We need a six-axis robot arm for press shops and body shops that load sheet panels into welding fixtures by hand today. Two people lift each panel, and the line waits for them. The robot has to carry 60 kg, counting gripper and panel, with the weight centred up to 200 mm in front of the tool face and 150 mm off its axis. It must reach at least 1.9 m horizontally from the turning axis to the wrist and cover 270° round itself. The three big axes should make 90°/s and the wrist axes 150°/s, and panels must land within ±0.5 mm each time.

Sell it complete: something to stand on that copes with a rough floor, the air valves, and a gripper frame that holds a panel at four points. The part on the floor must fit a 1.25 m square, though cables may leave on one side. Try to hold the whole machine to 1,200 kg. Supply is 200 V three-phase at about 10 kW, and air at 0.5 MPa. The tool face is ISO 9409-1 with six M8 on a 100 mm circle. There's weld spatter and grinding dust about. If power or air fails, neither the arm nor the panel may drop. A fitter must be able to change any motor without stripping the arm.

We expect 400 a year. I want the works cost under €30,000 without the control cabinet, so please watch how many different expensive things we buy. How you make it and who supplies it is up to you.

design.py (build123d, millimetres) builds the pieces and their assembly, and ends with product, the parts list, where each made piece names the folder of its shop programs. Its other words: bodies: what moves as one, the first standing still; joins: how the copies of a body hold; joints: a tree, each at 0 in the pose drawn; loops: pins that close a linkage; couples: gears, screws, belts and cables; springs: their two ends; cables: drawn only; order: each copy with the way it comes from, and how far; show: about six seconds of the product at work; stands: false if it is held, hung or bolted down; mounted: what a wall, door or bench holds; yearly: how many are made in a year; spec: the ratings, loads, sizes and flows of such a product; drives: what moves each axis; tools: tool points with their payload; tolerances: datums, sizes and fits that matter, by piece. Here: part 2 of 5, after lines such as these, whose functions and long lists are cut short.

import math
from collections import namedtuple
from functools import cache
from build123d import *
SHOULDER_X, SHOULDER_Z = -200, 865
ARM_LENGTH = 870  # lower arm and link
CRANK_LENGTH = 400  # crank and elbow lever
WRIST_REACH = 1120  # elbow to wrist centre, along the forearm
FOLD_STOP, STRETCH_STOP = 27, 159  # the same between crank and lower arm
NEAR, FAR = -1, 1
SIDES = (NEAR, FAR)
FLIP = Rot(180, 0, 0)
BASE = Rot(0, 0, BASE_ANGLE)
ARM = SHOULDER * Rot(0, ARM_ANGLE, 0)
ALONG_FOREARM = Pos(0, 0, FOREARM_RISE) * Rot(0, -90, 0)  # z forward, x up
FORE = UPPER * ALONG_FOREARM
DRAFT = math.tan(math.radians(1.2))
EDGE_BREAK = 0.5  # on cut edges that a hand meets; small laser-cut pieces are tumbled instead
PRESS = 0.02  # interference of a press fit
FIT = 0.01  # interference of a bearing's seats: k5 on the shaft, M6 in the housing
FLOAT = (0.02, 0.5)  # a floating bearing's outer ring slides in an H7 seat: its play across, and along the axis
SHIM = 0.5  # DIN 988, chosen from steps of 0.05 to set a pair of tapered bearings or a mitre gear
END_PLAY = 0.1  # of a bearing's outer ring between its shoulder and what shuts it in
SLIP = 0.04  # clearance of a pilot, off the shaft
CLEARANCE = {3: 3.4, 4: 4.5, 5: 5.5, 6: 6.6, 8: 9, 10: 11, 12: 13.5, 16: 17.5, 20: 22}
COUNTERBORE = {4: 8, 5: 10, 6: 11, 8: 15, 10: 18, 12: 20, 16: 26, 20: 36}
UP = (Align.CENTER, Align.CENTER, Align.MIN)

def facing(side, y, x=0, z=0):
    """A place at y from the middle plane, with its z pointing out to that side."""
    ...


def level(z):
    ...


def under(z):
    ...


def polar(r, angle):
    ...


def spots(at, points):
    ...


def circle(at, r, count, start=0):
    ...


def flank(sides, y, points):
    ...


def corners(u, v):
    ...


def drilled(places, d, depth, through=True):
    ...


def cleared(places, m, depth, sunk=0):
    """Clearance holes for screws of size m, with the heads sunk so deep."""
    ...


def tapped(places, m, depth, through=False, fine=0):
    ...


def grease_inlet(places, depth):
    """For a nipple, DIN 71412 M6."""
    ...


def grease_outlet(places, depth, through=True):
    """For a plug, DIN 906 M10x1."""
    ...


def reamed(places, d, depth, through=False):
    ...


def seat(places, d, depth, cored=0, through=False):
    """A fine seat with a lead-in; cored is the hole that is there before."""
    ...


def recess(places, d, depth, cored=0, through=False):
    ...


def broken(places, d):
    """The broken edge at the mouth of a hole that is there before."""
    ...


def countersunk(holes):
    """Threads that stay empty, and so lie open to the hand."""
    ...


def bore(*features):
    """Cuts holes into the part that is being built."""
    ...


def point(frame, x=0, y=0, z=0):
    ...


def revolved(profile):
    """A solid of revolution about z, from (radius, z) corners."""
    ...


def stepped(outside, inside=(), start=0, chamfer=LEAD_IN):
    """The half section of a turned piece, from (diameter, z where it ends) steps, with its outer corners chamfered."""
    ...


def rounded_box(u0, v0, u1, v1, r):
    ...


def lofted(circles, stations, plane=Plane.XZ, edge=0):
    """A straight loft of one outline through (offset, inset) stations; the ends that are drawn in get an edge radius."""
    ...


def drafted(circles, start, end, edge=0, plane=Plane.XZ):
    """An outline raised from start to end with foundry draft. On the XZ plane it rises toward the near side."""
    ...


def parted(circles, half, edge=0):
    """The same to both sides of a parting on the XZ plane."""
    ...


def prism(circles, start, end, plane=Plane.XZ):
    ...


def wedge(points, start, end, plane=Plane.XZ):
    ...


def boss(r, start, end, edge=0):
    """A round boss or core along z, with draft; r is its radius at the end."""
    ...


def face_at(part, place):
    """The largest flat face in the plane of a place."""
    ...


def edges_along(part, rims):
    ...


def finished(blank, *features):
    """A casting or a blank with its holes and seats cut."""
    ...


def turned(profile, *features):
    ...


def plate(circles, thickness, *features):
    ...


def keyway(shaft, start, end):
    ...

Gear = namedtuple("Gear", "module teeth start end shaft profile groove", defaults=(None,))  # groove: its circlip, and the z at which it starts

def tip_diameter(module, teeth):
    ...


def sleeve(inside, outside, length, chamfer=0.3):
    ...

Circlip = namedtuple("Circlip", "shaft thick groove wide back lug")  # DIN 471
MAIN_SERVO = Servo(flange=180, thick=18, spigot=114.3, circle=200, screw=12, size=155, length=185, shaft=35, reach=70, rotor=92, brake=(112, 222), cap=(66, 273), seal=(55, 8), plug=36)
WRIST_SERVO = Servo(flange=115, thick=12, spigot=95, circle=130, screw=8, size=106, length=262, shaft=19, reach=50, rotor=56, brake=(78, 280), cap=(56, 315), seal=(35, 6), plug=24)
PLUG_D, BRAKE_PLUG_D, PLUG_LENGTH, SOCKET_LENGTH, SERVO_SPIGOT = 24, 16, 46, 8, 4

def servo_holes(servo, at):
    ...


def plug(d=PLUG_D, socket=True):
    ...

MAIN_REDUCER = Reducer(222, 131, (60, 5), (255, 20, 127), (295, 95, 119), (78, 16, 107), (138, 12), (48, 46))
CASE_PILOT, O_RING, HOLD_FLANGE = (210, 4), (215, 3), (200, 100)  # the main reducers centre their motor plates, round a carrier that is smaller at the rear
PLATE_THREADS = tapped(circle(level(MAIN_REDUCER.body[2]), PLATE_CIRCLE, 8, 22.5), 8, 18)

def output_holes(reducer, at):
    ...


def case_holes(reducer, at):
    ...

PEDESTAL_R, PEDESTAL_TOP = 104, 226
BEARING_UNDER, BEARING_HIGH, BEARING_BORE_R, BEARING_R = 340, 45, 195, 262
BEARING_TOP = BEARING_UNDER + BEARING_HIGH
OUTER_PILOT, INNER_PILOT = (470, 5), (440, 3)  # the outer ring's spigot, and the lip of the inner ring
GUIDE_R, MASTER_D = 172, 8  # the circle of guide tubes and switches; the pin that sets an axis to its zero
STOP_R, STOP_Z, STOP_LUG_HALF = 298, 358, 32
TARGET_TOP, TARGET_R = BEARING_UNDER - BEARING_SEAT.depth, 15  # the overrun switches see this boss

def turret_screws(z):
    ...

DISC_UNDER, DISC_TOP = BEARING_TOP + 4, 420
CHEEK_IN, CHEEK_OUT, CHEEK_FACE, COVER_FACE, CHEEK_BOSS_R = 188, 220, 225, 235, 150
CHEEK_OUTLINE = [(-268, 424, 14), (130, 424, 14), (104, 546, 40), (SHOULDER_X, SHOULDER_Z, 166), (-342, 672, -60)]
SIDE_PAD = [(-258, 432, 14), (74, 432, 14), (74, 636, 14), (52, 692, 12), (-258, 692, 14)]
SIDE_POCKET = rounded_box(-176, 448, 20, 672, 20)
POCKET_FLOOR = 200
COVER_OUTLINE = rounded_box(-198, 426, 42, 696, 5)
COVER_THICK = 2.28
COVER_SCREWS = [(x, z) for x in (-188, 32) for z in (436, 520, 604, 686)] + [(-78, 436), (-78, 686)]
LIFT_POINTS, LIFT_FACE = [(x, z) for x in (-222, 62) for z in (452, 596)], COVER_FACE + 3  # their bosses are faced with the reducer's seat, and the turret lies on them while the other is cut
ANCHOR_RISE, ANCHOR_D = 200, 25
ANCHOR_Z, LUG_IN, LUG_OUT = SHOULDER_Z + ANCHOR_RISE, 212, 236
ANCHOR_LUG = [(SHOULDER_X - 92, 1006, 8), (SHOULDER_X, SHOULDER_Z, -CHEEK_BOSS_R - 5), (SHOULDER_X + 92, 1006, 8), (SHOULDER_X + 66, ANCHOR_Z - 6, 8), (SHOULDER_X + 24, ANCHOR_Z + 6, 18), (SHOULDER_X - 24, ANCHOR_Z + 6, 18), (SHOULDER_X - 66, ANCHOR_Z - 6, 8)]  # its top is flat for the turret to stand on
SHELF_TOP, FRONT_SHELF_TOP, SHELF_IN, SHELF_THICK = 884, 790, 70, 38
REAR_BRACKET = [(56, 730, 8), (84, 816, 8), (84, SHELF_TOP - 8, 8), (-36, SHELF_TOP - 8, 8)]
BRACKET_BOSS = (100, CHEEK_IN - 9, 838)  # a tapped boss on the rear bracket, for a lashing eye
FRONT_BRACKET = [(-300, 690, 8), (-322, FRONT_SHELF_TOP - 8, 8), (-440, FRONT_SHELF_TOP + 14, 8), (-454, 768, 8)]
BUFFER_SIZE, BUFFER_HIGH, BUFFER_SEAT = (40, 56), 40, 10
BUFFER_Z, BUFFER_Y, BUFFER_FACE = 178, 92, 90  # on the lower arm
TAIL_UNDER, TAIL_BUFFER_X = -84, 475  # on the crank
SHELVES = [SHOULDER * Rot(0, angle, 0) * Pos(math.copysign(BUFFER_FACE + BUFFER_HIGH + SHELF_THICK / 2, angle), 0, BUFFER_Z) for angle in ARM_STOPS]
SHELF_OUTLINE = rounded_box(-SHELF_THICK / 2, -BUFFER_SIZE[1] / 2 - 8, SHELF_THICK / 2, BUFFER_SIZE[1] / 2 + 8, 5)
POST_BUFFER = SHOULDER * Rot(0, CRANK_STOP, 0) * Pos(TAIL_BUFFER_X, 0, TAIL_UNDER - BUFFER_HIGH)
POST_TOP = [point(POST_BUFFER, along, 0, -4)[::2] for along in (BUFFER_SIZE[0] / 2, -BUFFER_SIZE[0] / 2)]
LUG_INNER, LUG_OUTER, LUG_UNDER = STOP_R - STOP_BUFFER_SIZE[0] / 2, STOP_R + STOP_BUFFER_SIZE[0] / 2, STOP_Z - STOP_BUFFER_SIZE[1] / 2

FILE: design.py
STOP_RIB = [(154, DISC_UNDER + 12, 4), (LUG_INNER - 4, DISC_UNDER - 2, -4), (LUG_INNER + 4, LUG_UNDER + 4, 4), (LUG_OUTER - 4, LUG_UNDER + 4, 4), (LUG_OUTER - 16, DISC_TOP - 16, 16), *((x, z, 4) for x, z in POST_TOP)]
GUIDE_D, GUIDE_BORE, GUIDE_LENGTH = 42, 35, 166
GUIDES = [Rot(0, 0, -side * 8.5) * Pos(-GUIDE_R, 0, 0) for side in SIDES]  # for the power trunk and for the signals
SWITCHES = [Rot(0, 0, side * 24) * Pos(-GUIDE_R, 0, 0) for side in SIDES]  # overrun switches reach their target at 151 degrees
SWITCH_TIP, SWITCH_LENGTH = TARGET_TOP + 2.5, 96
JUNCTION_AT, JUNCTION_WINDOW, JUNCTION_SCREWS = (-78, 560), (78, 54), corners(81, 59)
SOCKET_COLUMNS, SOCKET_PITCH = (-12, 24, 60), 36
Block = namedtuple("Block", "trunk sockets")  # u, v and diameter of the trunk's gland, and of each branch's plug
POWER_BLOCK = Block((-52, 22, 44), [*((u, SOCKET_PITCH, PLUG_D) for u in SOCKET_COLUMNS), *((u, -30, MAIN_SERVO.plug) for u in (-52, 2, 56))])
SIGNAL_BLOCK = Block((-54, 0, 34), [(u, row * SOCKET_PITCH, PLUG_D) for u in SOCKET_COLUMNS for row in (-1, 0, 1)])
JUNCTIONS = flank(SIDES, POCKET_FLOOR, [JUNCTION_AT])
TURRET_DRIVE = BASE * level(PEDESTAL_TOP)
CHEEK_DRIVES = [facing(side, CHEEK_FACE - MAIN_REDUCER.flange[1], SHOULDER_X, SHOULDER_Z) * Rot(0, 0, turn) for side, turn in ((NEAR, 0), (FAR, 180))]
AXIS1_CASE = level(PEDESTAL_TOP)
CHEEK_MOUTHS = flank(SIDES, CHEEK_FACE, [(SHOULDER_X, SHOULDER_Z)])
REDUCER_SEAT = MAIN_REDUCER.body[0] + 0.15  # the play lets a case centre itself on its carrier before it is bolted
CHEEK_SEATS = seat(CHEEK_MOUTHS, REDUCER_SEAT, CHEEK_FACE - CHEEK_IN, cored=MAIN_REDUCER.body[0] - 7, through=True)
FLOOR_SEATS = [
    recess([under(BEARING_TOP)], 230, DISC_TOP - BEARING_TOP, cored=223, through=True),
    seat([at * under(BEARING_TOP) for at in GUIDES], GUIDE_D, DISC_TOP - BEARING_TOP, through=True),
]
FLOOR_HOLES = cleared(turret_screws(DISC_TOP) + case_holes(MAIN_REDUCER, level(DISC_TOP)), 12, DISC_TOP - BEARING_TOP)
FLOOR_HOLDS = drilled(spots(level(DISC_TOP), [polar(250, a) for b in range(-36, 37, 24) for a in (b, b + 180)]), 6.6, DISC_TOP - DISC_UNDER)  # they hold it on the mill
TIE_HOLES = drilled(flank(SIDES, POCKET_FLOOR, [(x, z) for x in (-150, -102, -54, -6) for z in (480, 640)]), 6.6, POCKET_FLOOR - CHEEK_IN)  # they hold it on the mill, then take the looms' ties
SWITCH_HOLES = drilled([at * level(DISC_TOP) for at in SWITCHES], 12.5, DISC_TOP - BEARING_TOP)
# Zeros are set with a pin: axis 1 through the floor into the target, at 90 degrees; axis 2 through the far lug into the upright arm
ARM_BOSS = (38, ANCHOR_RISE)
TURRET_MASTERS = [reamed([Pos(0, -GUIDE_R, 0) * under(BEARING_TOP)], MASTER_D, DISC_TOP - BEARING_TOP, True), reamed([facing(FAR, LUG_OUT, SHOULDER_X + ARM_BOSS[0], ANCHOR_Z)], MASTER_D, LUG_OUT - LUG_IN, True)]
POST_THREAD = tapped([POST_BUFFER], 10, 18)
BRACKET_THREADS = countersunk(tapped([Pos(BRACKET_BOSS[0], side * BRACKET_BOSS[1], BRACKET_BOSS[2]) * Rot(0, 90, 0) for side in SIDES], 12, 20))
JUNCTION_THREADS = tapped([hole for at in JUNCTIONS for hole in spots(at, JUNCTION_SCREWS)], 5, POCKET_FLOOR - CHEEK_IN, True)
CHEEK_HOLES = [
    reamed(flank(SIDES, LUG_OUT, [(SHOULDER_X, ANCHOR_Z)]), ANCHOR_D, LUG_OUT - LUG_IN, True),
    tapped([hole for mouth in CHEEK_MOUTHS for hole in case_holes(MAIN_REDUCER, mouth)], 12, 24),
    tapped(flank(SIDES, COVER_FACE, COVER_SCREWS), 5, 10),
    countersunk(tapped(flank(SIDES, LIFT_FACE, LIFT_POINTS), 16, 26)),
]


@cache
def turret_casting(stock=0):
    hub = facing(NEAR, 0, SHOULDER_X, SHOULDER_Z)
    with BuildPart() as cheek:
        add(drafted(CHEEK_OUTLINE, CHEEK_IN, CHEEK_OUT, 5))
        add(drafted(SIDE_PAD, CHEEK_OUT - 6, COVER_FACE, 3))
        add(wedge([(84, -COVER_FACE - 2), (150, -CHEEK_IN - 12), (200, -CHEEK_IN - 12), (200, -COVER_FACE - 2)], 400, 720, Plane.XY), mode=Mode.SUBTRACT)
        add(hub * boss(CHEEK_BOSS_R, CHEEK_OUT - 2, CHEEK_FACE + stock))
        add(drafted(ANCHOR_LUG, LUG_IN, LUG_OUT, 3))
        add(drafted([(-106, 700, 7), (-55, 786, 7)], CHEEK_OUT - 2, COVER_FACE - 2, 3))
        with Locations(*flank([NEAR], 0, LIFT_POINTS)):
            add(boss(18, COVER_FACE - 4, LIFT_FACE + stock))
        add(drafted(SIDE_POCKET, COVER_FACE + 1, POCKET_FLOOR, 6), mode=Mode.SUBTRACT)
        for bracket in (REAR_BRACKET, FRONT_BRACKET):
            add(drafted(bracket, CHEEK_IN - 26, CHEEK_IN + 8))
        add(BRACKET_THREADS.places[0] * boss(15, -12, 0, 2))
        with Locations(*SHELVES):
            add(prism(SHELF_OUTLINE, SHELF_IN, CHEEK_IN + 2))
        add(hub * boss(CHEEK_SEATS.cored / 2, CHEEK_FACE + 10, CHEEK_IN - 1), mode=Mode.SUBTRACT)
        add(JUNCTIONS[0] * drafted(rounded_box(*(sign * half for sign in SIDES for half in JUNCTION_WINDOW), 14), 1, CHEEK_IN - POCKET_FLOOR - 1, plane=Plane.XY), mode=Mode.SUBTRACT)
    with BuildPart() as part:
        spigot = INNER_PILOT[0] / 2 + stock
        add(revolved([(FLOOR_SEATS[0].cored / 2, BEARING_TOP - stock), (spigot, BEARING_TOP - stock), (spigot, DISC_UNDER), (BEARING_R, DISC_UNDER), (BEARING_R, DISC_TOP - 3), (BEARING_R - 3, DISC_TOP), (FLOOR_SEATS[0].cored / 2, DISC_TOP)]))
        add([cheek.part, cheek.part.mirror(Plane.XZ)])
        add(prism([(-270, 412, 8), (-160, 412, 6), (-250, 428, -10), (-268, 630, 8)], -CHEEK_IN - 4, CHEEK_IN + 4) - level(DISC_UNDER) * boss(BEARING_R - 8, 0, 60))
        add(prism(STOP_RIB, -STOP_LUG_HALF, STOP_LUG_HALF))
    return part.part


def make_turret():
    return finished(turret_casting(), CHEEK_SEATS, *FLOOR_SEATS, FLOOR_HOLES, FLOOR_HOLDS, TIE_HOLES, SWITCH_HOLES, JUNCTION_THREADS, POST_THREAD, BRACKET_THREADS, *TURRET_MASTERS, *CHEEK_HOLES)


COVER_HOLES = cleared(spots(level(COVER_THICK), COVER_SCREWS), 5, COVER_THICK)
TURRET_COVERS = [facing(NEAR, COVER_FACE), facing(NEAR, -COVER_FACE - COVER_THICK)]


def make_turret_cover():
    return plate(COVER_OUTLINE, COVER_THICK, COVER_HOLES)


GUIDE_TUBE = stepped([(GUIDE_D - 1, GUIDE_LENGTH - 36), (GUIDE_D + 4 * PRESS, GUIDE_LENGTH), (GUIDE_D + 4, GUIDE_LENGTH + 6)], [(GUIDE_BORE, GUIDE_LENGTH + 6)], chamfer=0.8)


def make_guide_tube():
    return turned(GUIDE_TUBE)


JUNCTION_HOLES = cleared(spots(level(5), JUNCTION_SCREWS), 5, 5)


def plug_block(layout):
    """The trunk's gland and the branches' plugs stand on its inner face."""
    long, wide = JUNCTION_WINDOW
    with BuildPart() as part:
        add(prism(rounded_box(-long - 9, -wide - 11, long + 9, wide + 11, 6), 0, 5, Plane.XY))
        add(prism(rounded_box(6 - long, -wide, long - 6, wide, 6), 5, 24, Plane.XY))
        add([Pos(u, v, 0) * FLIP * plug(d) for u, v, d in (layout.trunk, *layout.sockets)])
        bore(JUNCTION_HOLES)
    return part.part


def make_overrun_switch():
    return turned(stepped([(10.5, 2), (12, SWITCH_LENGTH - 6), (8, SWITCH_LENGTH)]))


# Main drives: a motor on a round plate, over a cycloidal reducer
PLATE_AT, PLATE_RIM, PLATE_HIGH = MAIN_REDUCER.body[2], 19, 29
MOTOR_AT = level(PLATE_AT + PLATE_HIGH)
MOTOR_O_RING, MOTOR_GROOVE = (114, 2), (120, 1.55)
PLATE_RECESS = CASE_PILOT[1] + 1
MOTOR_PLATE = stepped([(MAIN_REDUCER.body[0] - 1, PLATE_RIM), (MAIN_REDUCER.carrier, PLATE_HIGH)], [(CASE_PILOT[0], PLATE_RECESS), (MAIN_SERVO.spigot, PLATE_HIGH - MOTOR_GROOVE[1]), (MOTOR_GROOVE[0], PLATE_HIGH)])
PLATE_HOLES = [cleared([level(PLATE_RIM - PLATE_AT) * at for at in PLATE_THREADS.places], 8, PLATE_RIM), tapped(servo_holes(MAIN_SERVO, level(PLATE_HIGH)), 12, 15)]
GREASE_R = 98  # beside the motor's flange
PLATE_PORTS = [grease_inlet([Pos(0, GREASE_R, PLATE_HIGH)], PLATE_HIGH - PLATE_RECESS), grease_outlet([Pos(0, -GREASE_R, PLATE_HIGH)], PLATE_HIGH - PLATE_RECESS)]
# The ring between axis 1's reducer and the turret is ground to the gap that is measured at assembly, so that only the turret bearing carries the robot
SPACER_RING_AT, SPACER_TUBE = PEDESTAL_TOP + MAIN_REDUCER.flange[2], (298.45, 20.64)  # diameter and wall of its stock
SPACER_RING_THICK = BEARING_TOP - SPACER_RING_AT
SPACER_RING_HOLES = cleared(case_holes(MAIN_REDUCER, level(SPACER_RING_THICK)), 12, SPACER_RING_THICK)
MAIN_DRIVES = [AXIS1_CASE, *CHEEK_DRIVES]
INPUT_END = PLATE_AT + PLATE_HIGH - MAIN_SERVO.reach


def make_motor_plate():
    return turned(MOTOR_PLATE, *PLATE_HOLES, *PLATE_PORTS)


def make_spacer_ring():
    return finished(sleeve(SPACER_TUBE[0] - 2 * SPACER_TUBE[1], SPACER_TUBE[0], SPACER_RING_THICK, 0), SPACER_RING_HOLES)


def make_input_gear():
    with BuildPart() as part:
        add(revolved(stepped([(MAIN_REDUCER.input[0], PLATE_AT + 5)], [(20, INPUT_END - 12), (11, INPUT_END), (MAIN_SERVO.shaft, PLATE_AT + 5)], start=MAIN_REDUCER.input[1])))
        add(keyway(MAIN_SERVO.shaft, INPUT_END, PLATE_AT + 5), mode=Mode.SUBTRACT)
    return part.part


# ================================================================ Lower arm
ARM_HALF_DEEP, ARM_HALF_WIDE, ARM_WALL, HUB_R = 82, 115, 10, 122
FORK_FACE, FORK_IN, FORK_FOOT, SLOT_HALF = 190, 114, 775, 66
DRIVE_FACE = CHEEK_FACE - MAIN_REDUCER.flange[1]
SUPPORT_FACE, SHAFT_FLANGE = DRIVE_FACE - 28, 196  # the crank shaft's flange is sunk in the far prong
SUPPORT_BEARING = (130, 180, 24)
ELBOW_BEARING, ELBOW_SEAL, ELBOW_BEARING_AT = (60, 95, 23), (60, 80, 8), 160
ARM_OUTLINE = [(0, 0, HUB_R), (ARM_HALF_DEEP + 200, 215, -200), (ARM_HALF_DEEP - 18, 895, 18), (30, 929, 18), (-30, 929, 18), (18 - ARM_HALF_DEEP, 895, 18), (-ARM_HALF_DEEP - 200, 215, -200)]
ELBOW_COVER_OUTLINE = [(-69, 760, 5), (69, 760, 5), (62, 894, 12), (29, 927, 12), (-29, 927, 12), (-62, 894, 12)]
ELBOW_COVER_SCREWS = [(-63, 767), (63, 767), (64, 894), (31, 928), (-31, 928), (-64, 894)]
CAN_PIN_Z, CAN_BOSS_FACE, CAN_Y = 700, 183, 197
LEVER_RAMP = [(86, 436), (140, 436), (140, 600), (18, 600), (58, 478), (66, 458)]
ARM_BUFFERS = [Pos(way_x * BUFFER_FACE, side * BUFFER_Y, BUFFER_Z) * Rot(0, 90 * way_x, 0) * Rot(0, 0, 90) for way_x in (1, -1) for side in SIDES]
ELBOW_MOUTHS = flank(SIDES, FORK_FACE, [(0, ARM_LENGTH)])
ARM_SEATS = [
    seat([facing(NEAR, DRIVE_FACE)], MAIN_REDUCER.pilot[0], 6),
    recess([facing(FAR, ARM_HALF_WIDE)], SHAFT_FLANGE + 8, ARM_HALF_WIDE - SUPPORT_FACE, cored=164),
    seat([facing(FAR, SUPPORT_FACE)], SUPPORT_BEARING[1] + FLOAT[0], SUPPORT_BEARING[2] + FLOAT[1], cored=164),
    seat(ELBOW_MOUTHS, ELBOW_BEARING[1] - FIT, FORK_FACE - ELBOW_BEARING_AT, cored=70),
    seat(flank(SIDES, ELBOW_BEARING_AT, [(0, ARM_LENGTH)]), *ELBOW_SEAL[1:], cored=70),
    seat(flank(SIDES, CAN_BOSS_FACE, [(0, CAN_PIN_Z)]), ANCHOR_D, 12),
]
RECESS_MOUTH = broken(ARM_SEATS[1].places, ARM_SEATS[1].d)
ARM_HOLDS = drilled(flank(SIDES, ARM_HALF_WIDE, [(x, z) for x in (-45, 45) for z in (360, 630)]), 6.6, ARM_WALL)  # they hold it on the mill
ARM_HOLES = [
    tapped(output_holes(MAIN_REDUCER, facing(NEAR, DRIVE_FACE)), 16, 28),
    tapped(flank(SIDES, FORK_FACE, ELBOW_COVER_SCREWS), 6, 12),
    tapped(flank(SIDES, CAN_BOSS_FACE - 12, [(0, CAN_PIN_Z)]), 12, 22),
    tapped([facing(NEAR, ARM_HALF_WIDE + 26, *ARM_BOSS)], 12, 20),
    reamed([facing(FAR, ARM_HALF_WIDE + 26, *ARM_BOSS)], MASTER_D, 20),
    tapped(ARM_BUFFERS, 10, 18),
]


@cache
def arm_room():
    """The hollow of the box section, open at both forks, with the slots in which crank and lever swing"""
    deep, wide = ARM_HALF_DEEP - ARM_WALL - 2, ARM_HALF_WIDE - ARM_WALL
    with BuildPart() as part:
        add(lofted(rounded_box(-deep, -wide, deep, wide, 20), [(240, 14), (275, 0), (FORK_FOOT + 20, 0)], Plane.XY))
        add(wedge([(x - ARM_WALL - 2, z) for x, z in LEVER_RAMP], -SLOT_HALF - ARM_WALL, SLOT_HALF + ARM_WALL), mode=Mode.SUBTRACT)
        add(wedge(LEVER_RAMP, -SLOT_HALF, SLOT_HALF))
        add(prism([(-150, -150, 10), (150, -150, 10), (150, 335, 10), (-40, 335, 10), (-70, 220, -20), (-150, 190, 10)], -SLOT_HALF, SLOT_HALF))
        add(prism(rounded_box(0, 590, 140, FORK_FOOT + 30, 12), -SLOT_HALF, SLOT_HALF))
        add(prism(rounded_box(-FORK_IN, FORK_FOOT, FORK_IN, 990, 10), -140, 140, Plane.YZ))
        add(prism([(-140, 738, 8), (140, 738, 8), (164, 757, 7), (-164, 757, 7)], -48, 48, Plane.YZ))  # cores out the fork's root
    return part.part


@cache
def arm_shell(stock=0):
    with BuildPart() as part:
        add(parted(ARM_OUTLINE, FORK_FACE + stock))
        for side in SIDES:
            add(wedge([(side * y, z) for y, z in ((ARM_HALF_WIDE, -200), (ARM_HALF_WIDE, 678), (FORK_FACE + 20, 770), (300, 770), (300, -200))], -200, 200, Plane.YZ), mode=Mode.SUBTRACT)
        fillet([e for e in part.edges() if all(abs(abs((e @ t).Y) - ARM_HALF_WIDE) < 0.01 for t in (0, 1)) and (e @ 0.5).Z < 670], 6)
        add(facing(NEAR, 0) * boss(104, ARM_HALF_WIDE - 2, DRIVE_FACE + stock))
        add(facing(FAR, 0) * boss(SHAFT_FLANGE / 2, ARM_HALF_WIDE + 10, SUPPORT_FACE + stock), mode=Mode.SUBTRACT)
        with Locations(*flank(SIDES, 0, [(0, CAN_PIN_Z + 2)])):
            add(boss(24, ARM_HALF_WIDE - 2, CAN_BOSS_FACE + stock))
        with Locations(*flank(SIDES, 0, [ARM_BOSS])):
            add(revolved([(0, ARM_HALF_WIDE - 2), (24, ARM_HALF_WIDE - 2), (16, ARM_HALF_WIDE + 26), (0, ARM_HALF_WIDE + 26)]))
        add(prism(rounded_box(-BUFFER_FACE, BUFFER_Z - 30, BUFFER_FACE, BUFFER_Z + 30, 3), 1 - ARM_HALF_WIDE + 2, ARM_HALF_WIDE - 3))
        add(facing(FAR, 0) * boss(82, SUPPORT_FACE + 10, SLOT_HALF - 1), mode=Mode.SUBTRACT)
        add(facing(NEAR, 0) * boss(86, SLOT_HALF - 1, DRIVE_FACE - 42, 12), mode=Mode.SUBTRACT)
        with Locations(*flank(SIDES, 0, [(0, ARM_LENGTH)])):
            add(boss(35, FORK_FACE + 10, FORK_IN - 1), mode=Mode.SUBTRACT)
        pocket = drafted(rounded_box(-48, 776, 48, 810, 12), FORK_FACE + 10, 140, 6)
        add([pocket, pocket.mirror(Plane.XZ)], mode=Mode.SUBTRACT)
    return part.part


def arm_rims(side):
    """The square edges of the faces that are milled on one side: round the fork, but for its foot, which runs out in a slope, and round the bosses."""
    fork, *bosses = (face_at(arm_shell(), facing(side, y)).outer_wire() for y in (FORK_FACE, CAN_BOSS_FACE, *([DRIVE_FACE] if side == NEAR else [])))
    return [Wire(fork.edges().sort_by(Axis.Z)[1:]), *bosses]


def make_lower_arm():
    with BuildPart() as part:
        add(arm_shell())
        chamfer(edges_along(part, arm_rims(NEAR) + arm_rims(FAR)), EDGE_BREAK)
        add(arm_room(), mode=Mode.SUBTRACT)
        bore(*ARM_SEATS, RECESS_MOUTH, ARM_HOLDS, *ARM_HOLES)
    return part.part


ELBOW_COVER_THICK = 3.04
ELBOW_COVER_HOLES = cleared(spots(level(ELBOW_COVER_THICK), ELBOW_COVER_SCREWS), 6, ELBOW_COVER_THICK)
ELBOW_COVERS = [ARM * facing(NEAR, FORK_FACE), ARM * facing(NEAR, -FORK_FACE - ELBOW_COVER_THICK)]


def make_elbow_cover():
    return plate(ELBOW_COVER_OUTLINE, ELBOW_COVER_THICK, ELBOW_COVER_HOLES)


def buffer(size, high, m, under_head):
    """The screw's head lies deep, so that the block can be crushed by half."""
    with BuildPart() as part:
        Box(*size, high, align=UP)
        fillet(part.edges().filter_by(Axis.Z), 3)
        bore(cleared([level(high)], m, high, high - under_head))
    return part.part


# ================================================================ Crank, counterweight and link
CRANK_HALF, EAR_IN, TAIL_TOP = 60, 30, -48
LINK_HALF_DEEP, LINK_HALF_THICK, EYE_R, EYE_HALF = 36, 18, 41, 27
CRANK_OUTLINE = [(0, 0, 92), (200, -124, -60), (440, TAIL_UNDER + 14, 14), (586, TAIL_UNDER + 8, 8), (586, TAIL_TOP - 10, 8), (484, TAIL_TOP + 18, -20), (CRANK_LENGTH, 0, 64), (170, 128, -60)]
CRANK_POCKET = [(100, -42, 18), (200, -35, 13), (100, -2, 18)]  # on the far side
LINK_BEARING, LINK_SEAL, LINK_SHOULDER = (20, 42, 15), (25, 42, 7), 36  # the shoulders leave the cages free
PIN_D, PIN_SHOULDER, CAP_D, CAP_THICK = 25, EAR_IN + LINK_SEAL[2] + 1, 120, 8
TAIL_SCREWS = [(x, y) for x in (512, 566) for y in (-32, 32)]
CRANK_PILOT, CRANK_CIRCLE = (50, 8), 47
CRANK_DOWEL, CRANK_DOWEL_R = (12, 40), 55  # two dowels take 7 kN m, if the screws' friction should not
CRANK_DOWEL_HOLES = reamed(circle(facing(FAR, CRANK_HALF), CRANK_DOWEL_R, 2, 22.5), CRANK_DOWEL[0], CRANK_DOWEL[1] / 2)
CRANK_EYES = flank(SIDES, CRANK_HALF, [(CRANK_LENGTH, 0)])
CRANK_SEATS = [
    seat([facing(FAR, CRANK_HALF)], CRANK_PILOT[0], CRANK_PILOT[1] + 1),
    seat(CRANK_EYES, LINK_BEARING[1] - FIT, CRANK_HALF - EAR_IN, through=True),
]
TAIL_HOLES = cleared(spots(Pos(0, 0, TAIL_UNDER) * FLIP, TAIL_SCREWS), 16, TAIL_TOP - TAIL_UNDER, 3)
CRANK_HOLDS = drilled(flank([NEAR], CRANK_HALF - 3, [corner[:2] for corner in CRANK_POCKET]), 6.6, CRANK_HALF - 2)  # they hold it on the mill

def link_on_crank(angle):
    """The link's place in the crank, at an angle between the two."""
    return Pos(CRANK_LENGTH, 0, 0) * Rot(0, 90 - angle, 0)


# The floor of the slot lies along the stretched link and carries its buffer
SLOT_FLOOR = link_on_crank(STRETCH_STOP) * Pos(-LINK_HALF_DEEP - BUFFER_HIGH, 0, 0)
CRANK_BUFFER = SLOT_FLOOR * level(260) * Rot(0, 90, 0) * Rot(0, 0, 90)
CRANK_BUFFER_THREAD = tapped([CRANK_BUFFER], 10, 18)
LINK_MASTER, LINK_MASTER_ANGLE = 100, 150  # axis 3's zero is set with a pin through the far ear into the link
CRANK_MASTER = reamed([link_on_crank(LINK_MASTER_ANGLE) * facing(FAR, CRANK_HALF - 3, 0, LINK_MASTER)], MASTER_D, CRANK_HALF - 3 - EAR_IN, True)
CRANK_THREADS = [tapped(circle(facing(FAR, CRANK_HALF), CRANK_CIRCLE, 8), 16, 30), tapped([hole for eye in CRANK_EYES for hole in circle(eye, 48, 4, 45)], 6, 12)]


@cache
def crank_room():
    """The slot between the ears, in which the link swings."""
    floor = [(*point(SLOT_FLOOR, 10, 0, along)[::2], 10) for along in (460, 220)]
    return prism([(CRANK_LENGTH, 0, 48), (520, 0, 30), (520, 110, 10), (0, 120, 10), *floor], -EAR_IN, EAR_IN)


@cache
def crank_shell(stock=0):
    with BuildPart() as part:
        add(parted(CRANK_OUTLINE, CRANK_HALF - 3, 5))
        with Locations(*flank(SIDES, 0, [(CRANK_LENGTH, 0)])):
            add(boss(58, CRANK_HALF - 10, CRANK_HALF + stock))
        add(facing(FAR, 0) * boss(72, CRANK_HALF - 5, CRANK_HALF + stock))
        add(facing(NEAR, 0) * boss(52, CRANK_HALF, 1, 10), mode=Mode.SUBTRACT)
        add(drafted(CRANK_POCKET, -CRANK_HALF, -1, 5), mode=Mode.SUBTRACT)
        add(wedge([(-48, TAIL_TOP - 8), (48, TAIL_TOP - 8), (47, TAIL_TOP + stock), (0, TAIL_TOP + stock * 1.4), (-47, TAIL_TOP + stock)], 494, 584, Plane.YZ))
    return part.part


def make_crank():
    with BuildPart() as part:
        add(crank_shell())
        add(crank_room(), mode=Mode.SUBTRACT)
        bore(*CRANK_SEATS, CRANK_HOLDS, CRANK_DOWEL_HOLES, CRANK_MASTER, TAIL_HOLES, CRANK_BUFFER_THREAD, *CRANK_THREADS)
    return part.part


# The crank shaft runs from the far reducer through the arm's support bearing, which is pressed up to its shoulder on the bench and floats in the arm
SHAFT_LENGTH, SHAFT_HEAD_AT = DRIVE_FACE - CRANK_HALF, 48
CRANK_SHAFT = stepped([(CRANK_PILOT[0] - SLIP, 0), (SUPPORT_BEARING[0] - 2, 16), (SUPPORT_BEARING[0] + FIT, SUPPORT_FACE - CRANK_HALF), (142, SUPPORT_FACE - CRANK_HALF + 3), (SHAFT_FLANGE, SHAFT_LENGTH)],
                      [(36, SHAFT_LENGTH - 6), (MAIN_REDUCER.pilot[0], SHAFT_LENGTH)], start=-CRANK_PILOT[1], chamfer=0.8)
CRANK_SHAFT_HOLES = [cleared(circle(level(SHAFT_LENGTH), CRANK_CIRCLE, 8), 16, SHAFT_LENGTH, SHAFT_LENGTH - SHAFT_HEAD_AT), tapped(output_holes(MAIN_REDUCER, level(SHAFT_LENGTH)), 16, 25, True)]
# Crank and shaft are screwed together first; their dowel holes are then reamed as one, and the dowels driven in, through a wider way from the flange
DOWEL_WAYS = drilled(circle(level(SHAFT_LENGTH), CRANK_DOWEL_R, 2, 22.5), CRANK_DOWEL[0] + 3, SHAFT_LENGTH - CRANK_DOWEL[1] / 2 - 2, False)
SHAFT_DOWEL_HOLES = reamed([at * level(-DOWEL_WAYS.depth) for at in DOWEL_WAYS.places], CRANK_DOWEL[0], SHAFT_LENGTH - DOWEL_WAYS.depth, True)


def make_crank_shaft():
    return turned(CRANK_SHAFT, *CRANK_SHAFT_HOLES, DOWEL_WAYS, SHAFT_DOWEL_HOLES)


WEIGHT_HALF, GROOVE_HALF = 180, 78
WEIGHT_OUTLINE = [(450, 34, 12), (545, -112, 22), (614, -92, 22), (668, -56, 16), (668, 24, 16), (612, 68, 16), (532, 66, 18)]
WEIGHT_POCKET = [(502, 20, 14), (556, -76, 14), (604, -62, 14), (636, -38, 14), (636, 12, 14), (600, 38, 14), (538, 36, 14)]
WEIGHT_SEAT = rounded_box(496, -52, 584, 52, 8)
WEIGHT_HOLES = [tapped(spots(Pos(0, 0, TAIL_TOP) * FLIP, TAIL_SCREWS), 16, 32), countersunk(tapped(flank(SIDES, WEIGHT_HALF + 2, [(554, -18)]), 16, 28)),
                countersunk(tapped([Pos(682, side * 110, -16) * Rot(0, 90, 0) for side in SIDES], 12, 18))]


@cache
def weight_room(stock=0):
    """The groove for the crank's tail and ears with its seat, the slot for the link, and pockets in the thickest places"""
    with BuildPart() as part:
        add(prism([(400, -160, 10), (640, -160, 10), (602, TAIL_TOP - 6, 8), (492, TAIL_TOP + 12, -10), (472, 110, 10), (400, 110, 10)], -GROOVE_HALF, GROOVE_HALF))
        add(prism(WEIGHT_SEAT, TAIL_TOP - stock, TAIL_TOP + 3, Plane.XY), mode=Mode.SUBTRACT)
        add(prism([(540, 15, 15), (630, 15, 15)], -GROOVE_HALF, GROOVE_HALF))
        add([prism(WEIGHT_POCKET, side * (GROOVE_HALF - 8), side * (WEIGHT_HALF - 52)) for side in SIDES])
        add(prism(rounded_box(537, 0, 625, 90, 15), -24, 24))
        add(prism([(450, -5, 12), (690, 76, 12), (690, 120, 10), (450, 120, 10)], -24, 24))
    return part.part


@cache
def weight_shell():
    with BuildPart() as part:
        add(parted(WEIGHT_OUTLINE, WEIGHT_HALF, 7))
        with Locations(*flank(SIDES, 0, [(554, -18)])):
            add(boss(17, WEIGHT_HALF - 2, WEIGHT_HALF + 2))
    return part.part


def make_counterweight():
    with BuildPart() as part:
        add(weight_shell())
        add(weight_room(), mode=Mode.SUBTRACT)
        bore(*WEIGHT_HOLES)
    return part.part


LINK_OUTLINE = [(0, 0, LINK_HALF_DEEP), (0, ARM_LENGTH, LINK_HALF_DEEP)]
LINK_BUFFER_Z = 515  # the buffer meets a nose under the elbow when the linkage folds
LINK_BUFFER = Pos(-LINK_HALF_DEEP - 3, 0, LINK_BUFFER_Z) * Rot(0, -90, 0) * Rot(0, 0, 90)
LEVER_BEARING_OUT = EYE_HALF - LINK_SEAL[2] - 1
EYE_RIB = LEVER_BEARING_OUT - LINK_BEARING[2]
LINK_SEATS = [seat(flank(SIDES, EYE_HALF, [(0, ARM_LENGTH)]), LINK_BEARING[1] - FIT, EYE_HALF - EYE_RIB), recess([facing(NEAR, EYE_RIB, 0, ARM_LENGTH)], LINK_SHOULDER, 2 * EYE_RIB, through=True)]
EYE_INLET = grease_inlet([level(ARM_LENGTH + EYE_R + EYE_HALF * DRAFT)], 8)
EYE_GREASE_WAY = drilled(EYE_INLET.places, 5, EYE_R + 1 - LINK_SHOULDER / 2)
LINK_HOLDS = drilled(flank([NEAR], LINK_HALF_THICK, [(0, 70), (0, ARM_LENGTH - 70)]), 6.6, 2 * LINK_HALF_THICK)  # they hold it on the mill
LINK_HOLES = [reamed([facing(NEAR, EYE_HALF)], PIN_D, 2 * EYE_HALF, True), tapped([LINK_BUFFER], 10, 18), reamed([facing(FAR, LINK_HALF_THICK, 0, LINK_MASTER)], MASTER_D, 16), EYE_GREASE_WAY, EYE_INLET]


@cache
def link_casting():
    with BuildPart() as part:
        add(parted(LINK_OUTLINE, LINK_HALF_THICK, 4))
        with Locations(*flank(SIDES, 0, [(0, 0), (0, ARM_LENGTH)])):
            add(boss(EYE_R, 0, EYE_HALF, 2))
        add(parted(rounded_box(-LINK_HALF_DEEP - 3, LINK_BUFFER_Z - 30, -20, LINK_BUFFER_Z + 30, 3), LINK_HALF_THICK - 5))
    return part.part


def make_link():
    return finished(link_casting(), *LINK_SEATS, LINK_HOLDS, *LINK_HOLES)


CRANK_PIN_END = PIN_SHOULDER + LINK_BEARING[2]
CRANK_PIN = stepped([(LINK_BEARING[0] + FIT, -PIN_SHOULDER), (PIN_D + 2 * PRESS, PIN_SHOULDER), (LINK_BEARING[0] + FIT, CRANK_PIN_END)], start=-CRANK_PIN_END)
PIN_CAP = stepped([(LINK_BEARING[1] - SLIP, 0), (CAP_D, CAP_THICK)], [(LINK_SHOULDER, -2), (0, CAP_THICK)], start=CRANK_PIN_END + SHIM - CRANK_HALF, chamfer=0.8)
PIN_CAP_HOLES = cleared(circle(level(CAP_THICK), 48, 4, 45), 6, CAP_THICK, 4)
PIN_CAP_INLET = grease_inlet([level(CAP_THICK)], CAP_THICK + 2)
LEVER_HALF = 60
CONE_SEAT = LINK_BEARING[0] - FIT  # g6: the cones slide onto the lever pin, and its screw draws them up between shoulder and sleeve
LEVER_PIN = stepped([(PIN_D + 2 * PRESS, -LEVER_BEARING_OUT), (CONE_SEAT, LEVER_HALF - 20)], start=-LEVER_HALF)
LEVER_PIN_THREAD = tapped([level(LEVER_HALF - 20)], 10, 22)
LEVER_SLEEVE = stepped([(PIN_D - SLIP, LEVER_HALF)], [(LINK_BEARING[0] + SLIP, LEVER_HALF - 20 + SHIM), (11, LEVER_HALF - 10), (18, LEVER_HALF)], start=LEVER_BEARING_OUT)


def make_crank_pin():
    return turned(CRANK_PIN)


def make_pin_cap():
    return turned(PIN_CAP, PIN_CAP_HOLES, PIN_CAP_INLET)


def make_lever_pin():
    return turned(LEVER_PIN, LEVER_PIN_THREAD)


def make_lever_sleeve():
    return turned(LEVER_SLEEVE)


# ================================================================ Balancers: the origin is the upper pin, z points away from the anchor
CAN_D, CAN_WALL, CAN_TOP, CAN_END = 152.4, 4.76, -56, -457
CAN_BORE = CAN_D - 2 * CAN_WALL
LID_THICK, LUG_THICK, BUSH = 9.53, 25.4, (ANCHOR_D + 0.05, 28, 25)
ROD_D, ROD_LENGTH, ROD_START, PLUNGER_THICK = 25, 380, 32, 14
ROD_GROUND = ROD_D - SLIP  # it slides in a bush that closes when it is pressed in
CAN_PIN = point(ARM, 0, 0, CAN_PIN_Z)
CAN_SPAN = math.hypot(CAN_PIN[0] - SHOULDER_X, CAN_PIN[2] - ANCHOR_Z)
CANS = [Pos(CAN_PIN[0], side * CAN_Y, CAN_PIN[2]) * Rot(0, math.degrees(math.atan2(CAN_PIN[0] - SHOULDER_X, CAN_PIN[2] - ANCHOR_Z)), 0) for side in SIDES]
RODS = [can * level(-CAN_SPAN) for can in CANS]
CAN_LUG_OUTLINE = [(-22, CAN_TOP + LID_THICK + 3, 3), (22, CAN_TOP + LID_THICK + 3, 3), (16, 16, 9), (-16, 16, 9)]
CAN_LUG_SEAT = seat([level(LUG_THICK)], BUSH[1], LUG_THICK, cored=25, through=True)
CAN_SCREWS = [Rot(0, 0, 60 * k) * Pos(CAN_D / 2, 0, CAN_END + 11) * Rot(0, 90, 0) for k in range(6)]
CAN_HOLES = [cleared(CAN_SCREWS, 8, CAN_WALL + 1), drilled([Rot(0, 0, -100) * Pos(CAN_D / 2, 0, CAN_TOP - 42) * Rot(0, 90, 0)], 5, CAN_WALL)]
CAN_FLOOR = CAN_END + 22
SPRING_GUIDE = (89, 8)  # spigots on bottom and plunger centre the inner spring
CAN_BOTTOM = stepped([(CAN_D, CAN_END), (CAN_BORE - 0.5, CAN_FLOOR), (SPRING_GUIDE[0], CAN_FLOOR + SPRING_GUIDE[1])], [(BUSH[1], CAN_FLOOR + SPRING_GUIDE[1])], start=CAN_END - 4, chamfer=0.8)
CAN_BOTTOM_THREADS = tapped([hole * level(-CAN_WALL - 0.25) for hole in CAN_SCREWS], 8, 16)
ROD_THREADS = tapped([level(ROD_START + ROD_LENGTH), under(ROD_START)], 16, 30)
PLUNGER = stepped([(SPRING_GUIDE[0], 0), (CAN_BORE - 4, PLUNGER_THICK)], [(ROD_D + 0.2, 0), (17.5, PLUNGER_THICK)], start=-SPRING_GUIDE[1], chamfer=1)
# Two shot-peened springs, wound to opposite hands, lie one in the other: 1.6 kN with the arm upright and 3.4 kN at full reach, at 250 to 550 MPa
Spring = namedtuple("Spring", "wire d coils")
OUTER_SPRING, INNER_SPRING, SPRING_FREE = Spring(11, 137, 10.75), Spring(9, 109, 13.75), 480
SPRING_FITTED = round(ROD_START + ROD_LENGTH - CAN_SPAN - CAN_FLOOR, 2)
CAN_PIN_HEAD = CAN_Y + LUG_THICK / 2 + 1
BALANCER_PIN = stepped([(ANCHOR_D - PRESS, CAN_PIN_HEAD), (38, CAN_PIN_HEAD + 6)], [(13.5, CAN_PIN_HEAD + 6)], start=CAN_BOSS_FACE - 12)
ANCHOR_END, ANCHOR_WASHER = CAN_Y - BUSH[2] / 2 - 0.5, (10.5, 30, 2.5)  # the washer keeps the rod end on
ANCHOR_PIN = stepped([(ANCHOR_D - PRESS, LUG_IN - 2), (ANCHOR_D + 2 * PRESS, LUG_OUT), (34, LUG_OUT + 5)], [(CLEARANCE[10], LUG_OUT - 6), (COUNTERBORE[10], LUG_OUT + 5)], start=ANCHOR_END)


def make_balancer_tube():
    with BuildPart() as part:
        with BuildSketch(Plane.XY.offset(CAN_END)):
            Circle(CAN_D / 2)
            Circle(CAN_BORE / 2, mode=Mode.SUBTRACT)
        extrude(amount=CAN_TOP - CAN_END)
        chamfer(part.edges().filter_by(GeomType.CIRCLE).group_by(SortBy.RADIUS)[-1], EDGE_BREAK)
        bore(*CAN_HOLES)
    return part.part


def make_balancer_lid():
    with BuildPart() as part:
        Cylinder(CAN_D / 2, LID_THICK, align=UP)
    return part.part


def make_balancer_lug():
    return plate(CAN_LUG_OUTLINE, LUG_THICK, CAN_LUG_SEAT)


def make_balancer_bottom():
    return turned(CAN_BOTTOM, CAN_BOTTOM_THREADS)


def make_balancer_rod():
    with BuildPart() as part:
        with Locations(level(ROD_START)):
            Cylinder(ROD_GROUND / 2, ROD_LENGTH, align=UP)
        bore(ROD_THREADS)
    return part.part


def make_rod_end():
    with BuildPart() as part:
        add(facing(NEAR, -BUSH[2] / 2) * sleeve(BUSH[1], 50, BUSH[2], 1))
        add(revolved(stepped([(21, ROD_START), (16, ROD_START + 26)], start=18)))
    return part.part


def make_plunger():
    return turned(PLUNGER)


def make_balancer_spring():
    return sleeve(OUTER_SPRING.d - 2 * OUTER_SPRING.wire, OUTER_SPRING.d, SPRING_FITTED, 0)


def make_inner_spring():
    return sleeve(INNER_SPRING.d - 2 * INNER_SPRING.wire, INNER_SPRING.d, SPRING_FITTED, 0)


def make_balancer_pin():
    return turned(BALANCER_PIN)


def make_anchor_pin():
    return turned(ANCHOR_PIN)


# ================================================================ Elbow housing and the wrist's three motors
ELBOW_HUB_R, ELBOW_HUB_FACE, TRUNNION_SUNK = 60, 110, 45
NOSE, GEAR_FLOOR, GEAR_FACE, GEAR_COVER_THICK = 60, -95, -145, 18  # along the forearm
MOTOR_SPAN = 120
MOTOR_POINTS = [polar(MOTOR_SPAN, -55), polar(MOTOR_SPAN, 55)]  # axis 4, axis 5
CASE_OUTLINE = [(0, 0, 105), (*MOTOR_POINTS[0], 74), (75, 0, 74), (*MOTOR_POINTS[1], 74)]
GEAR_ROOM = [(0, 0, 82), (*MOTOR_POINTS[0], 56), (*MOTOR_POINTS[1], 56)]
CASE_SCREWS = [polar(93, 180), polar(93, 135), polar(93, 225), (135, -18), (135, 18), (-24, -104), (-24, 104)]
CASE_DOWEL, CASE_DOWELS = (8, 20), [(5, -129), (5, 129)]  # they fix the centre distance of axis 4's gears
LEVER_OUTLINE = [(20, 2, 54), (CRANK_LENGTH, 0, 57), (130, 22, 70)]
NECK_OUTLINE = [(0, 0, ELBOW_HUB_R - 4), (66, 10, 18), (66, 150, 10), (-26, 150, 10)]
NECK_POCKET = [(-8, 74, 8), (58, 56, 8), (56, 190, 8), (-14, 190, 8)]
FOLD_FACE = Pos(CRANK_LENGTH, 0, 0) * Rot(0, 90 - FOLD_STOP, 0) * level(-ARM_LENGTH) * LINK_BUFFER * level(BUFFER_HIGH)
FOLD_NOSE = [(-20, -30, 10), *((*point(FOLD_FACE, 0, along, 5)[::2], 5) for along in (BUFFER_SIZE[1] / 2, -BUFFER_SIZE[1] / 2)), (56, -30, 10)]  # the link's buffer lands on it
ROLL_BEARING, BEND_BEARING, SHAFT_BEARING = (55, 90, 11), (40, 68, 9), (35, 62, 14)
# The roll gear's bearing is shut in by a screwed retainer and a circlip. Lip seals on its hub and in its bore keep the grease out of the forearm
ROLL_BEARING_AT, HUB_SEAL_END, HUB_SEAL, BORE_SEAL = -91, -67, (ROLL_BEARING[0], 72, 8), (25, 47, 7)
RETAINER, RETAINER_SCREWS = (82, 116, 3.04), [polar(52, 45 + 90 * k) for k in range(4)]
ROLL_SHOULDER = ROLL_BEARING_AT + ROLL_BEARING[2] + END_PLAY
FOREARM_PILOT, FOREARM_CIRCLE, NOSE_R = 130, 82, 96
ELBOW_HUBS = flank(SIDES, ELBOW_HUB_FACE, [(0, 0)])
ELBOW_SEATS = [
    seat(ELBOW_HUBS, ELBOW_BEARING[0], TRUNNION_SUNK, cored=54),
    seat([ALONG_FOREARM * level(NOSE)], FOREARM_PILOT, 7, cored=122),
    recess([ALONG_FOREARM * under(GEAR_FLOOR - 4)], RETAINER[1] + 4, ROLL_BEARING_AT - GEAR_FLOOR + 4, cored=62),
    seat([ALONG_FOREARM * under(ROLL_BEARING_AT)], ROLL_BEARING[1] - FIT, ROLL_SHOULDER - ROLL_BEARING_AT, cored=62),
    seat([ALONG_FOREARM * under(ROLL_SHOULDER)], HUB_SEAL[1], HUB_SEAL_END - ROLL_SHOULDER, cored=62),
]
ELBOW_HOLES = [
    reamed([facing(NEAR, LEVER_HALF, CRANK_LENGTH)], PIN_D, 2 * LEVER_HALF, True),
    tapped([hole for hub in ELBOW_HUBS for hole in circle(hub * level(-TRUNNION_SUNK), 17, 4, 45)], 10, 24),
    tapped(circle(ALONG_FOREARM * level(NOSE), FOREARM_CIRCLE, 12, 15), 10, 22),
    tapped([ALONG_FOREARM * Pos(u, v, 0) * under(GEAR_FACE) for u, v in CASE_SCREWS], 8, 20),
    reamed([ALONG_FOREARM * Pos(u, v, 0) * under(GEAR_FACE) for u, v in CASE_DOWELS], CASE_DOWEL[0], CASE_DOWEL[1] / 2),
    tapped([ALONG_FOREARM * Pos(u, v, 0) * under(ROLL_BEARING_AT) for u, v in RETAINER_SCREWS], 5, 15),
]
SLEEVE_MOUTH = broken([facing(FAR, LEVER_HALF, CRANK_LENGTH)], PIN_D)


@cache
def elbow_room(stock=0):
    """The bore for the shafts and the gear room"""
    with BuildPart() as part:
        add(revolved([(0, NOSE + 40), (61, NOSE + 40), (61, 30), (74, 10), (76, HUB_SEAL_END + 15), (66, HUB_SEAL_END + 5), (31, HUB_SEAL_END + 5), (31, GEAR_FLOOR - 10), (0, GEAR_FLOOR - 10)]))
        add(prism(GEAR_ROOM, GEAR_FACE - 40, GEAR_FLOOR - 4, Plane.XY))
    return ALONG_FOREARM * part.part


@cache
def lever_room():
    """The lever is a channel, open below, with a slot for the link"""
    channel = [(120, -100, 10), (480, -100, 10), (480, 90, 10), (372, 90, 10), (338, 62, -20), (130, 62, 12), (74, 90, -20), (28, 84, 14), (-4, 84, 14), (-24, 10, 20), (-14, -20, 16), (62, -54, -18)]
    return prism(channel, -EAR_IN, EAR_IN)


@cache
def elbow_shell(stock=0):
    with BuildPart() as barrel:
        add(revolved([(0, NOSE), (NOSE_R, NOSE), (NOSE_R, NOSE - 26), (88, NOSE - 34), (88, -12), (103, -26), (103, GEAR_FLOOR), (0, GEAR_FLOOR)]))
        draft = wedge([(-200, GEAR_FLOOR + 14), (-200, GEAR_FACE - 10), (200, GEAR_FACE - 10), (200, GEAR_FLOOR + 14), (0, GEAR_FLOOR + 19)], -200, 200, Plane.YZ)
        add(lofted(CASE_OUTLINE, [(GEAR_FACE - stock, 0), (GEAR_FLOOR + 6, 0), (GEAR_FLOOR + 20, 30)], Plane.XY) & draft)
    with BuildPart() as part:
        add(parted(NECK_OUTLINE, ELBOW_HUB_FACE - 4, 3))
        pocket = drafted(NECK_POCKET, ELBOW_HUB_FACE, 62, 5)
        add([pocket, pocket.mirror(Plane.XZ)], mode=Mode.SUBTRACT)
        add([parted(LEVER_OUTLINE, LEVER_HALF, 6), parted(FOLD_NOSE, EAR_IN + 4, 3)])
        with Locations(*flank(SIDES, 0, [(0, 0)])):
            add(boss(ELBOW_HUB_R, 0, ELBOW_HUB_FACE + stock, 3 + stock))
            add(boss(ELBOW_SEATS[0].cored / 2 - 0.5, ELBOW_HUB_FACE + 10, ELBOW_HUB_FACE - TRUNNION_SUNK + 2.5), mode=Mode.SUBTRACT)
        add(ALONG_FOREARM * barrel.part)
    return part.part


def elbow_rims():
    """The square edges round the nose and round the gear case's face."""
    return [face_at(elbow_shell(), ALONG_FOREARM * level(z)).outer_wire() for z in (NOSE, GEAR_FACE)]


def make_elbow_housing():
    with BuildPart() as part:
        add(elbow_shell())
        chamfer(edges_along(part, elbow_rims()), EDGE_BREAK)
        add([elbow_room(), lever_room()], mode=Mode.SUBTRACT)
        bore(*ELBOW_SEATS, *ELBOW_HOLES, SLEEVE_MOUTH)
    return part.part


TRUNNION_START, TRUNNION_HEAD = ELBOW_HUB_FACE - TRUNNION_SUNK, ELBOW_BEARING_AT + ELBOW_BEARING[2] + SHIM
TRUNNION = stepped([(ELBOW_BEARING[0] - PRESS, ELBOW_BEARING_AT - 12), (ELBOW_BEARING[0] + FIT, TRUNNION_HEAD), (72, TRUNNION_HEAD + 5)], start=TRUNNION_START, chamfer=0.8)
TRUNNION_HOLES = cleared(circle(level(TRUNNION_HEAD + 5), 17, 4, 45), 10, TRUNNION_HEAD + 5 - TRUNNION_START, 23)


def make_elbow_trunnion():
    return turned(TRUNNION, TRUNNION_HOLES)


# The gear cover's outer face is z = 0; motors stand on their corners
MOTOR_FACE = GEAR_FACE - GEAR_COVER_THICK
SPACER_LENGTH, SPACER_SPIGOT = 75, 6  # the spigot centres motor 6, and shuts the bend gear's bearing in against a shoulder of the cover
BEND_BEARING_AT, BEND_START = MOTOR_FACE + SPACER_SPIGOT, MOTOR_FACE + 1.5
WRIST_O_RING, WRIST_GROOVE = (WRIST_SERVO.spigot, 2), (101, 1.55)  # under each wrist motor's flange
GEAR_COVER = FORE * level(MOTOR_FACE)
COVER_MOTORS = [Pos(*MOTOR_POINTS[0], 0) * FLIP * Rot(0, 0, 135), Pos(*MOTOR_POINTS[1], 0) * FLIP * Rot(0, 0, 225), FLIP * Rot(0, 0, 135)]
SPACER = GEAR_COVER * COVER_MOTORS[2]
WRIST_MOTORS = [GEAR_COVER * COVER_MOTORS[0], GEAR_COVER * COVER_MOTORS[1], SPACER * level(SPACER_LENGTH)]
CASE_HOLES = cleared([Pos(u, v, 0) * FLIP for u, v in CASE_SCREWS], 8, GEAR_COVER_THICK)
GEAR_COVER_HOLES = [
    CASE_HOLES,
    tapped([hole for motor in COVER_MOTORS for hole in servo_holes(WRIST_SERVO, motor)], 8, GEAR_COVER_THICK, True),
]
GEAR_COVER_SEATS = [
    recess(COVER_MOTORS[:2], *WRIST_GROOVE),
    seat([at * level(-WRIST_GROOVE[1]) for at in COVER_MOTORS[:2]], WRIST_SERVO.spigot, GEAR_COVER_THICK - WRIST_GROOVE[1], through=True),
    recess(COVER_MOTORS[2:], BEND_BEARING[1] - 6, GEAR_COVER_THICK, through=True),
    seat(COVER_MOTORS[2:], BEND_BEARING[1] - FIT, SPACER_SPIGOT + BEND_BEARING[2] + END_PLAY, cored=BEND_BEARING[1] - 6),
]
COVER_DOWEL_HOLES = reamed([Pos(u, v, 0) * FLIP for u, v in CASE_DOWELS], CASE_DOWEL[0], GEAR_COVER_THICK, True)
COVER_PORTS = [grease_inlet([Pos(104, 0, 0) * FLIP], GEAR_COVER_THICK), grease_outlet([Pos(*polar(73, 135), 0) * FLIP], GEAR_COVER_THICK)]
SPACER_OUTLINE = rounded_box(-WRIST_SERVO.flange / 2, -WRIST_SERVO.flange / 2, WRIST_SERVO.flange / 2, WRIST_SERVO.flange / 2, 10)
SPACER_SEATS = [recess([level(SPACER_LENGTH)], *WRIST_GROOVE), seat([level(SPACER_LENGTH - WRIST_GROOVE[1])], WRIST_SERVO.spigot, 6 - WRIST_GROOVE[1]), recess([level(SPACER_LENGTH - 6)], 56, SPACER_LENGTH + SPACER_SPIGOT - 6, through=True)]
SPACER_HOLES = cleared(servo_holes(WRIST_SERVO, level(SPACER_LENGTH)), 8, SPACER_LENGTH)
SPACER_ACCESS = drilled([Pos(WRIST_SERVO.flange / 2, 0, 47.5) * Rot(0, 90, 0)], 9, 31)  # for the coupling's set screw; the spacer is part of the gear room, so a plug shuts it
SPACER_PLUG = grease_outlet(SPACER_ACCESS.places, 11, False)


def make_gear_cover():
    with BuildPart() as part:
        add(plate(CASE_OUTLINE, GEAR_COVER_THICK))
        chamfer(part.faces().filter_by(Axis.Z).edges(), EDGE_BREAK)
        bore(*GEAR_COVER_SEATS, *GEAR_COVER_HOLES, COVER_DOWEL_HOLES, *COVER_PORTS)
    return part.part


def make_motor_spacer():
    with BuildPart() as part:
        add(prism(SPACER_OUTLINE, 0, SPACER_LENGTH, Plane.XY))
        with Locations(level(-SPACER_SPIGOT)):
            Cylinder((BEND_BEARING[1] - SLIP) / 2, SPACER_SPIGOT, align=UP)
        bore(*SPACER_SEATS, SPACER_HOLES, SPACER_ACCESS, SPACER_PLUG)
    return part.part


# Gears and the three concentric shafts, measured along the forearm
CROSS_BACK, MITRE_BACK = 105, 40  # cross shafts behind the wrist centre; a mitre gear's hub behind its apex
APEX = WRIST_REACH - CROSS_BACK
ROLL_FACE = APEX - 50
PINION_TEETH, GEAR_TEETH = 44, 76  # a pinion passes the cover's bore on its motor
MOTOR_PINION = Gear(2, PINION_TEETH, 0, 18, 19, stepped([(tip_diameter(2, PINION_TEETH), 18), (40, 42)], [(WRIST_SERVO.shaft + 0.01, 42)]))
PINION_THREAD = tapped([facing(FAR, 20, 0, 24)], 6, 10.5, True)
# Nothing is pressed onto a shaft in the forearm: the roll shaft slides into its reducer with its gear on, and the bend gear slides onto its shaft
ROLL_GEAR_Z, BEND_GEAR_Z, ROLL_HUB, BEND_HUB = GEAR_FLOOR - 24, GEAR_FACE + 2, 64, 47  # the hubs are the shoulders of their bearings
ROLL_CLIP, BEND_CLIP = Circlip(ROLL_BEARING[0], 2, 52, 2.15, 5, 7.2), Circlip(BEND_BEARING[0], 1.75, 37.5, 1.85, 4.4, 6)
ROLL_SEAT = (ROLL_BEARING[0] + FIT, ROLL_BEARING_AT - ROLL_GEAR_Z, HUB_SEAL_END + 2 - ROLL_GEAR_Z)  # diameter, from, to
BEND_SEAT = (BEND_BEARING[0] + FIT, BEND_START - BEND_GEAR_Z, BEND_BEARING_AT + BEND_BEARING[2] - BEND_GEAR_Z)
ROLL_GEAR = Gear(2, GEAR_TEETH, 0, 18, 38, stepped([(tip_diameter(2, GEAR_TEETH), 18), (ROLL_HUB, ROLL_SEAT[1]), ROLL_SEAT[::2]], [(BORE_SEAL[1], BORE_SEAL[2] + 0.5), (38 - PRESS, ROLL_SEAT[2])]),
                 (ROLL_CLIP, ROLL_SEAT[1] + ROLL_BEARING[2]))
BEND_GEAR = Gear(2, GEAR_TEETH, 0, 18, 25, stepped([BEND_SEAT[::2], (BEND_HUB, 0), (tip_diameter(2, GEAR_TEETH), 18)], [(25 + SLIP, 18)], start=BEND_SEAT[1]),
                 (BEND_CLIP, BEND_SEAT[2] - BEND_BEARING[2] - BEND_CLIP.wide))
RETAINER_ACCESS = drilled(spots(level(ROLL_GEAR.end), RETAINER_SCREWS), 16, ROLL_GEAR.end)  # the retainer's screws go in through the gear
RETAINER_HOLES = cleared(spots(level(RETAINER[2]), RETAINER_SCREWS), 5, RETAINER[2])
ROLL_GEAR_AT, BEND_GEAR_AT, RETAINER_AT = FORE * level(ROLL_GEAR_Z), FORE * level(BEND_GEAR_Z), FORE * under(ROLL_BEARING_AT)
ROLL_SOCKET = (55, 68, 114)  # the roll reducer's input takes the roll shaft in a socket behind the reducer: diameter, from, to
INPUT_SEAL, INPUT_SEAL_AT, INPUT_PASSAGE = (25, 35, 7), 70, 28  # the bend shaft passes through it, in a seal
Shaft = namedtuple("Shaft", "d stock wall start end keys")  # keys: (middle, length)
ROLL_SHAFT = Shaft(38, 38.1, 4.76, ROLL_GEAR_Z + BORE_SEAL[2] + 1, ROLL_FACE - INPUT_SEAL_AT - INPUT_SEAL[2] - 2, [(ROLL_GEAR_Z + 28, 28), (ROLL_FACE - ROLL_SOCKET[2] + 17, 28)])
BEND_SHAFT = Shaft(25, 25.4, 3.96, BEND_START, APEX - MITRE_BACK - SHIM - 1, [(BEND_START + 24, 20), (APEX - MITRE_BACK - 14, 20)])
TWIST_SHAFT = Shaft(12, 12.7, 0, BEND_START - 23, APEX - 20, [(BEND_START - 11, 14), (APEX - 30, 14)])
CROSS_SHAFT = Shaft(12, 12.7, 0, 20, 111.5, [(31, 14), (103.5, 14)])
BEND_CROSS_SHAFT = CROSS_SHAFT._replace(end=121.5, keys=[CROSS_SHAFT.keys[0], (108.5, 22)])
NEEDLE_BEARING = (12.04, 18, 12)
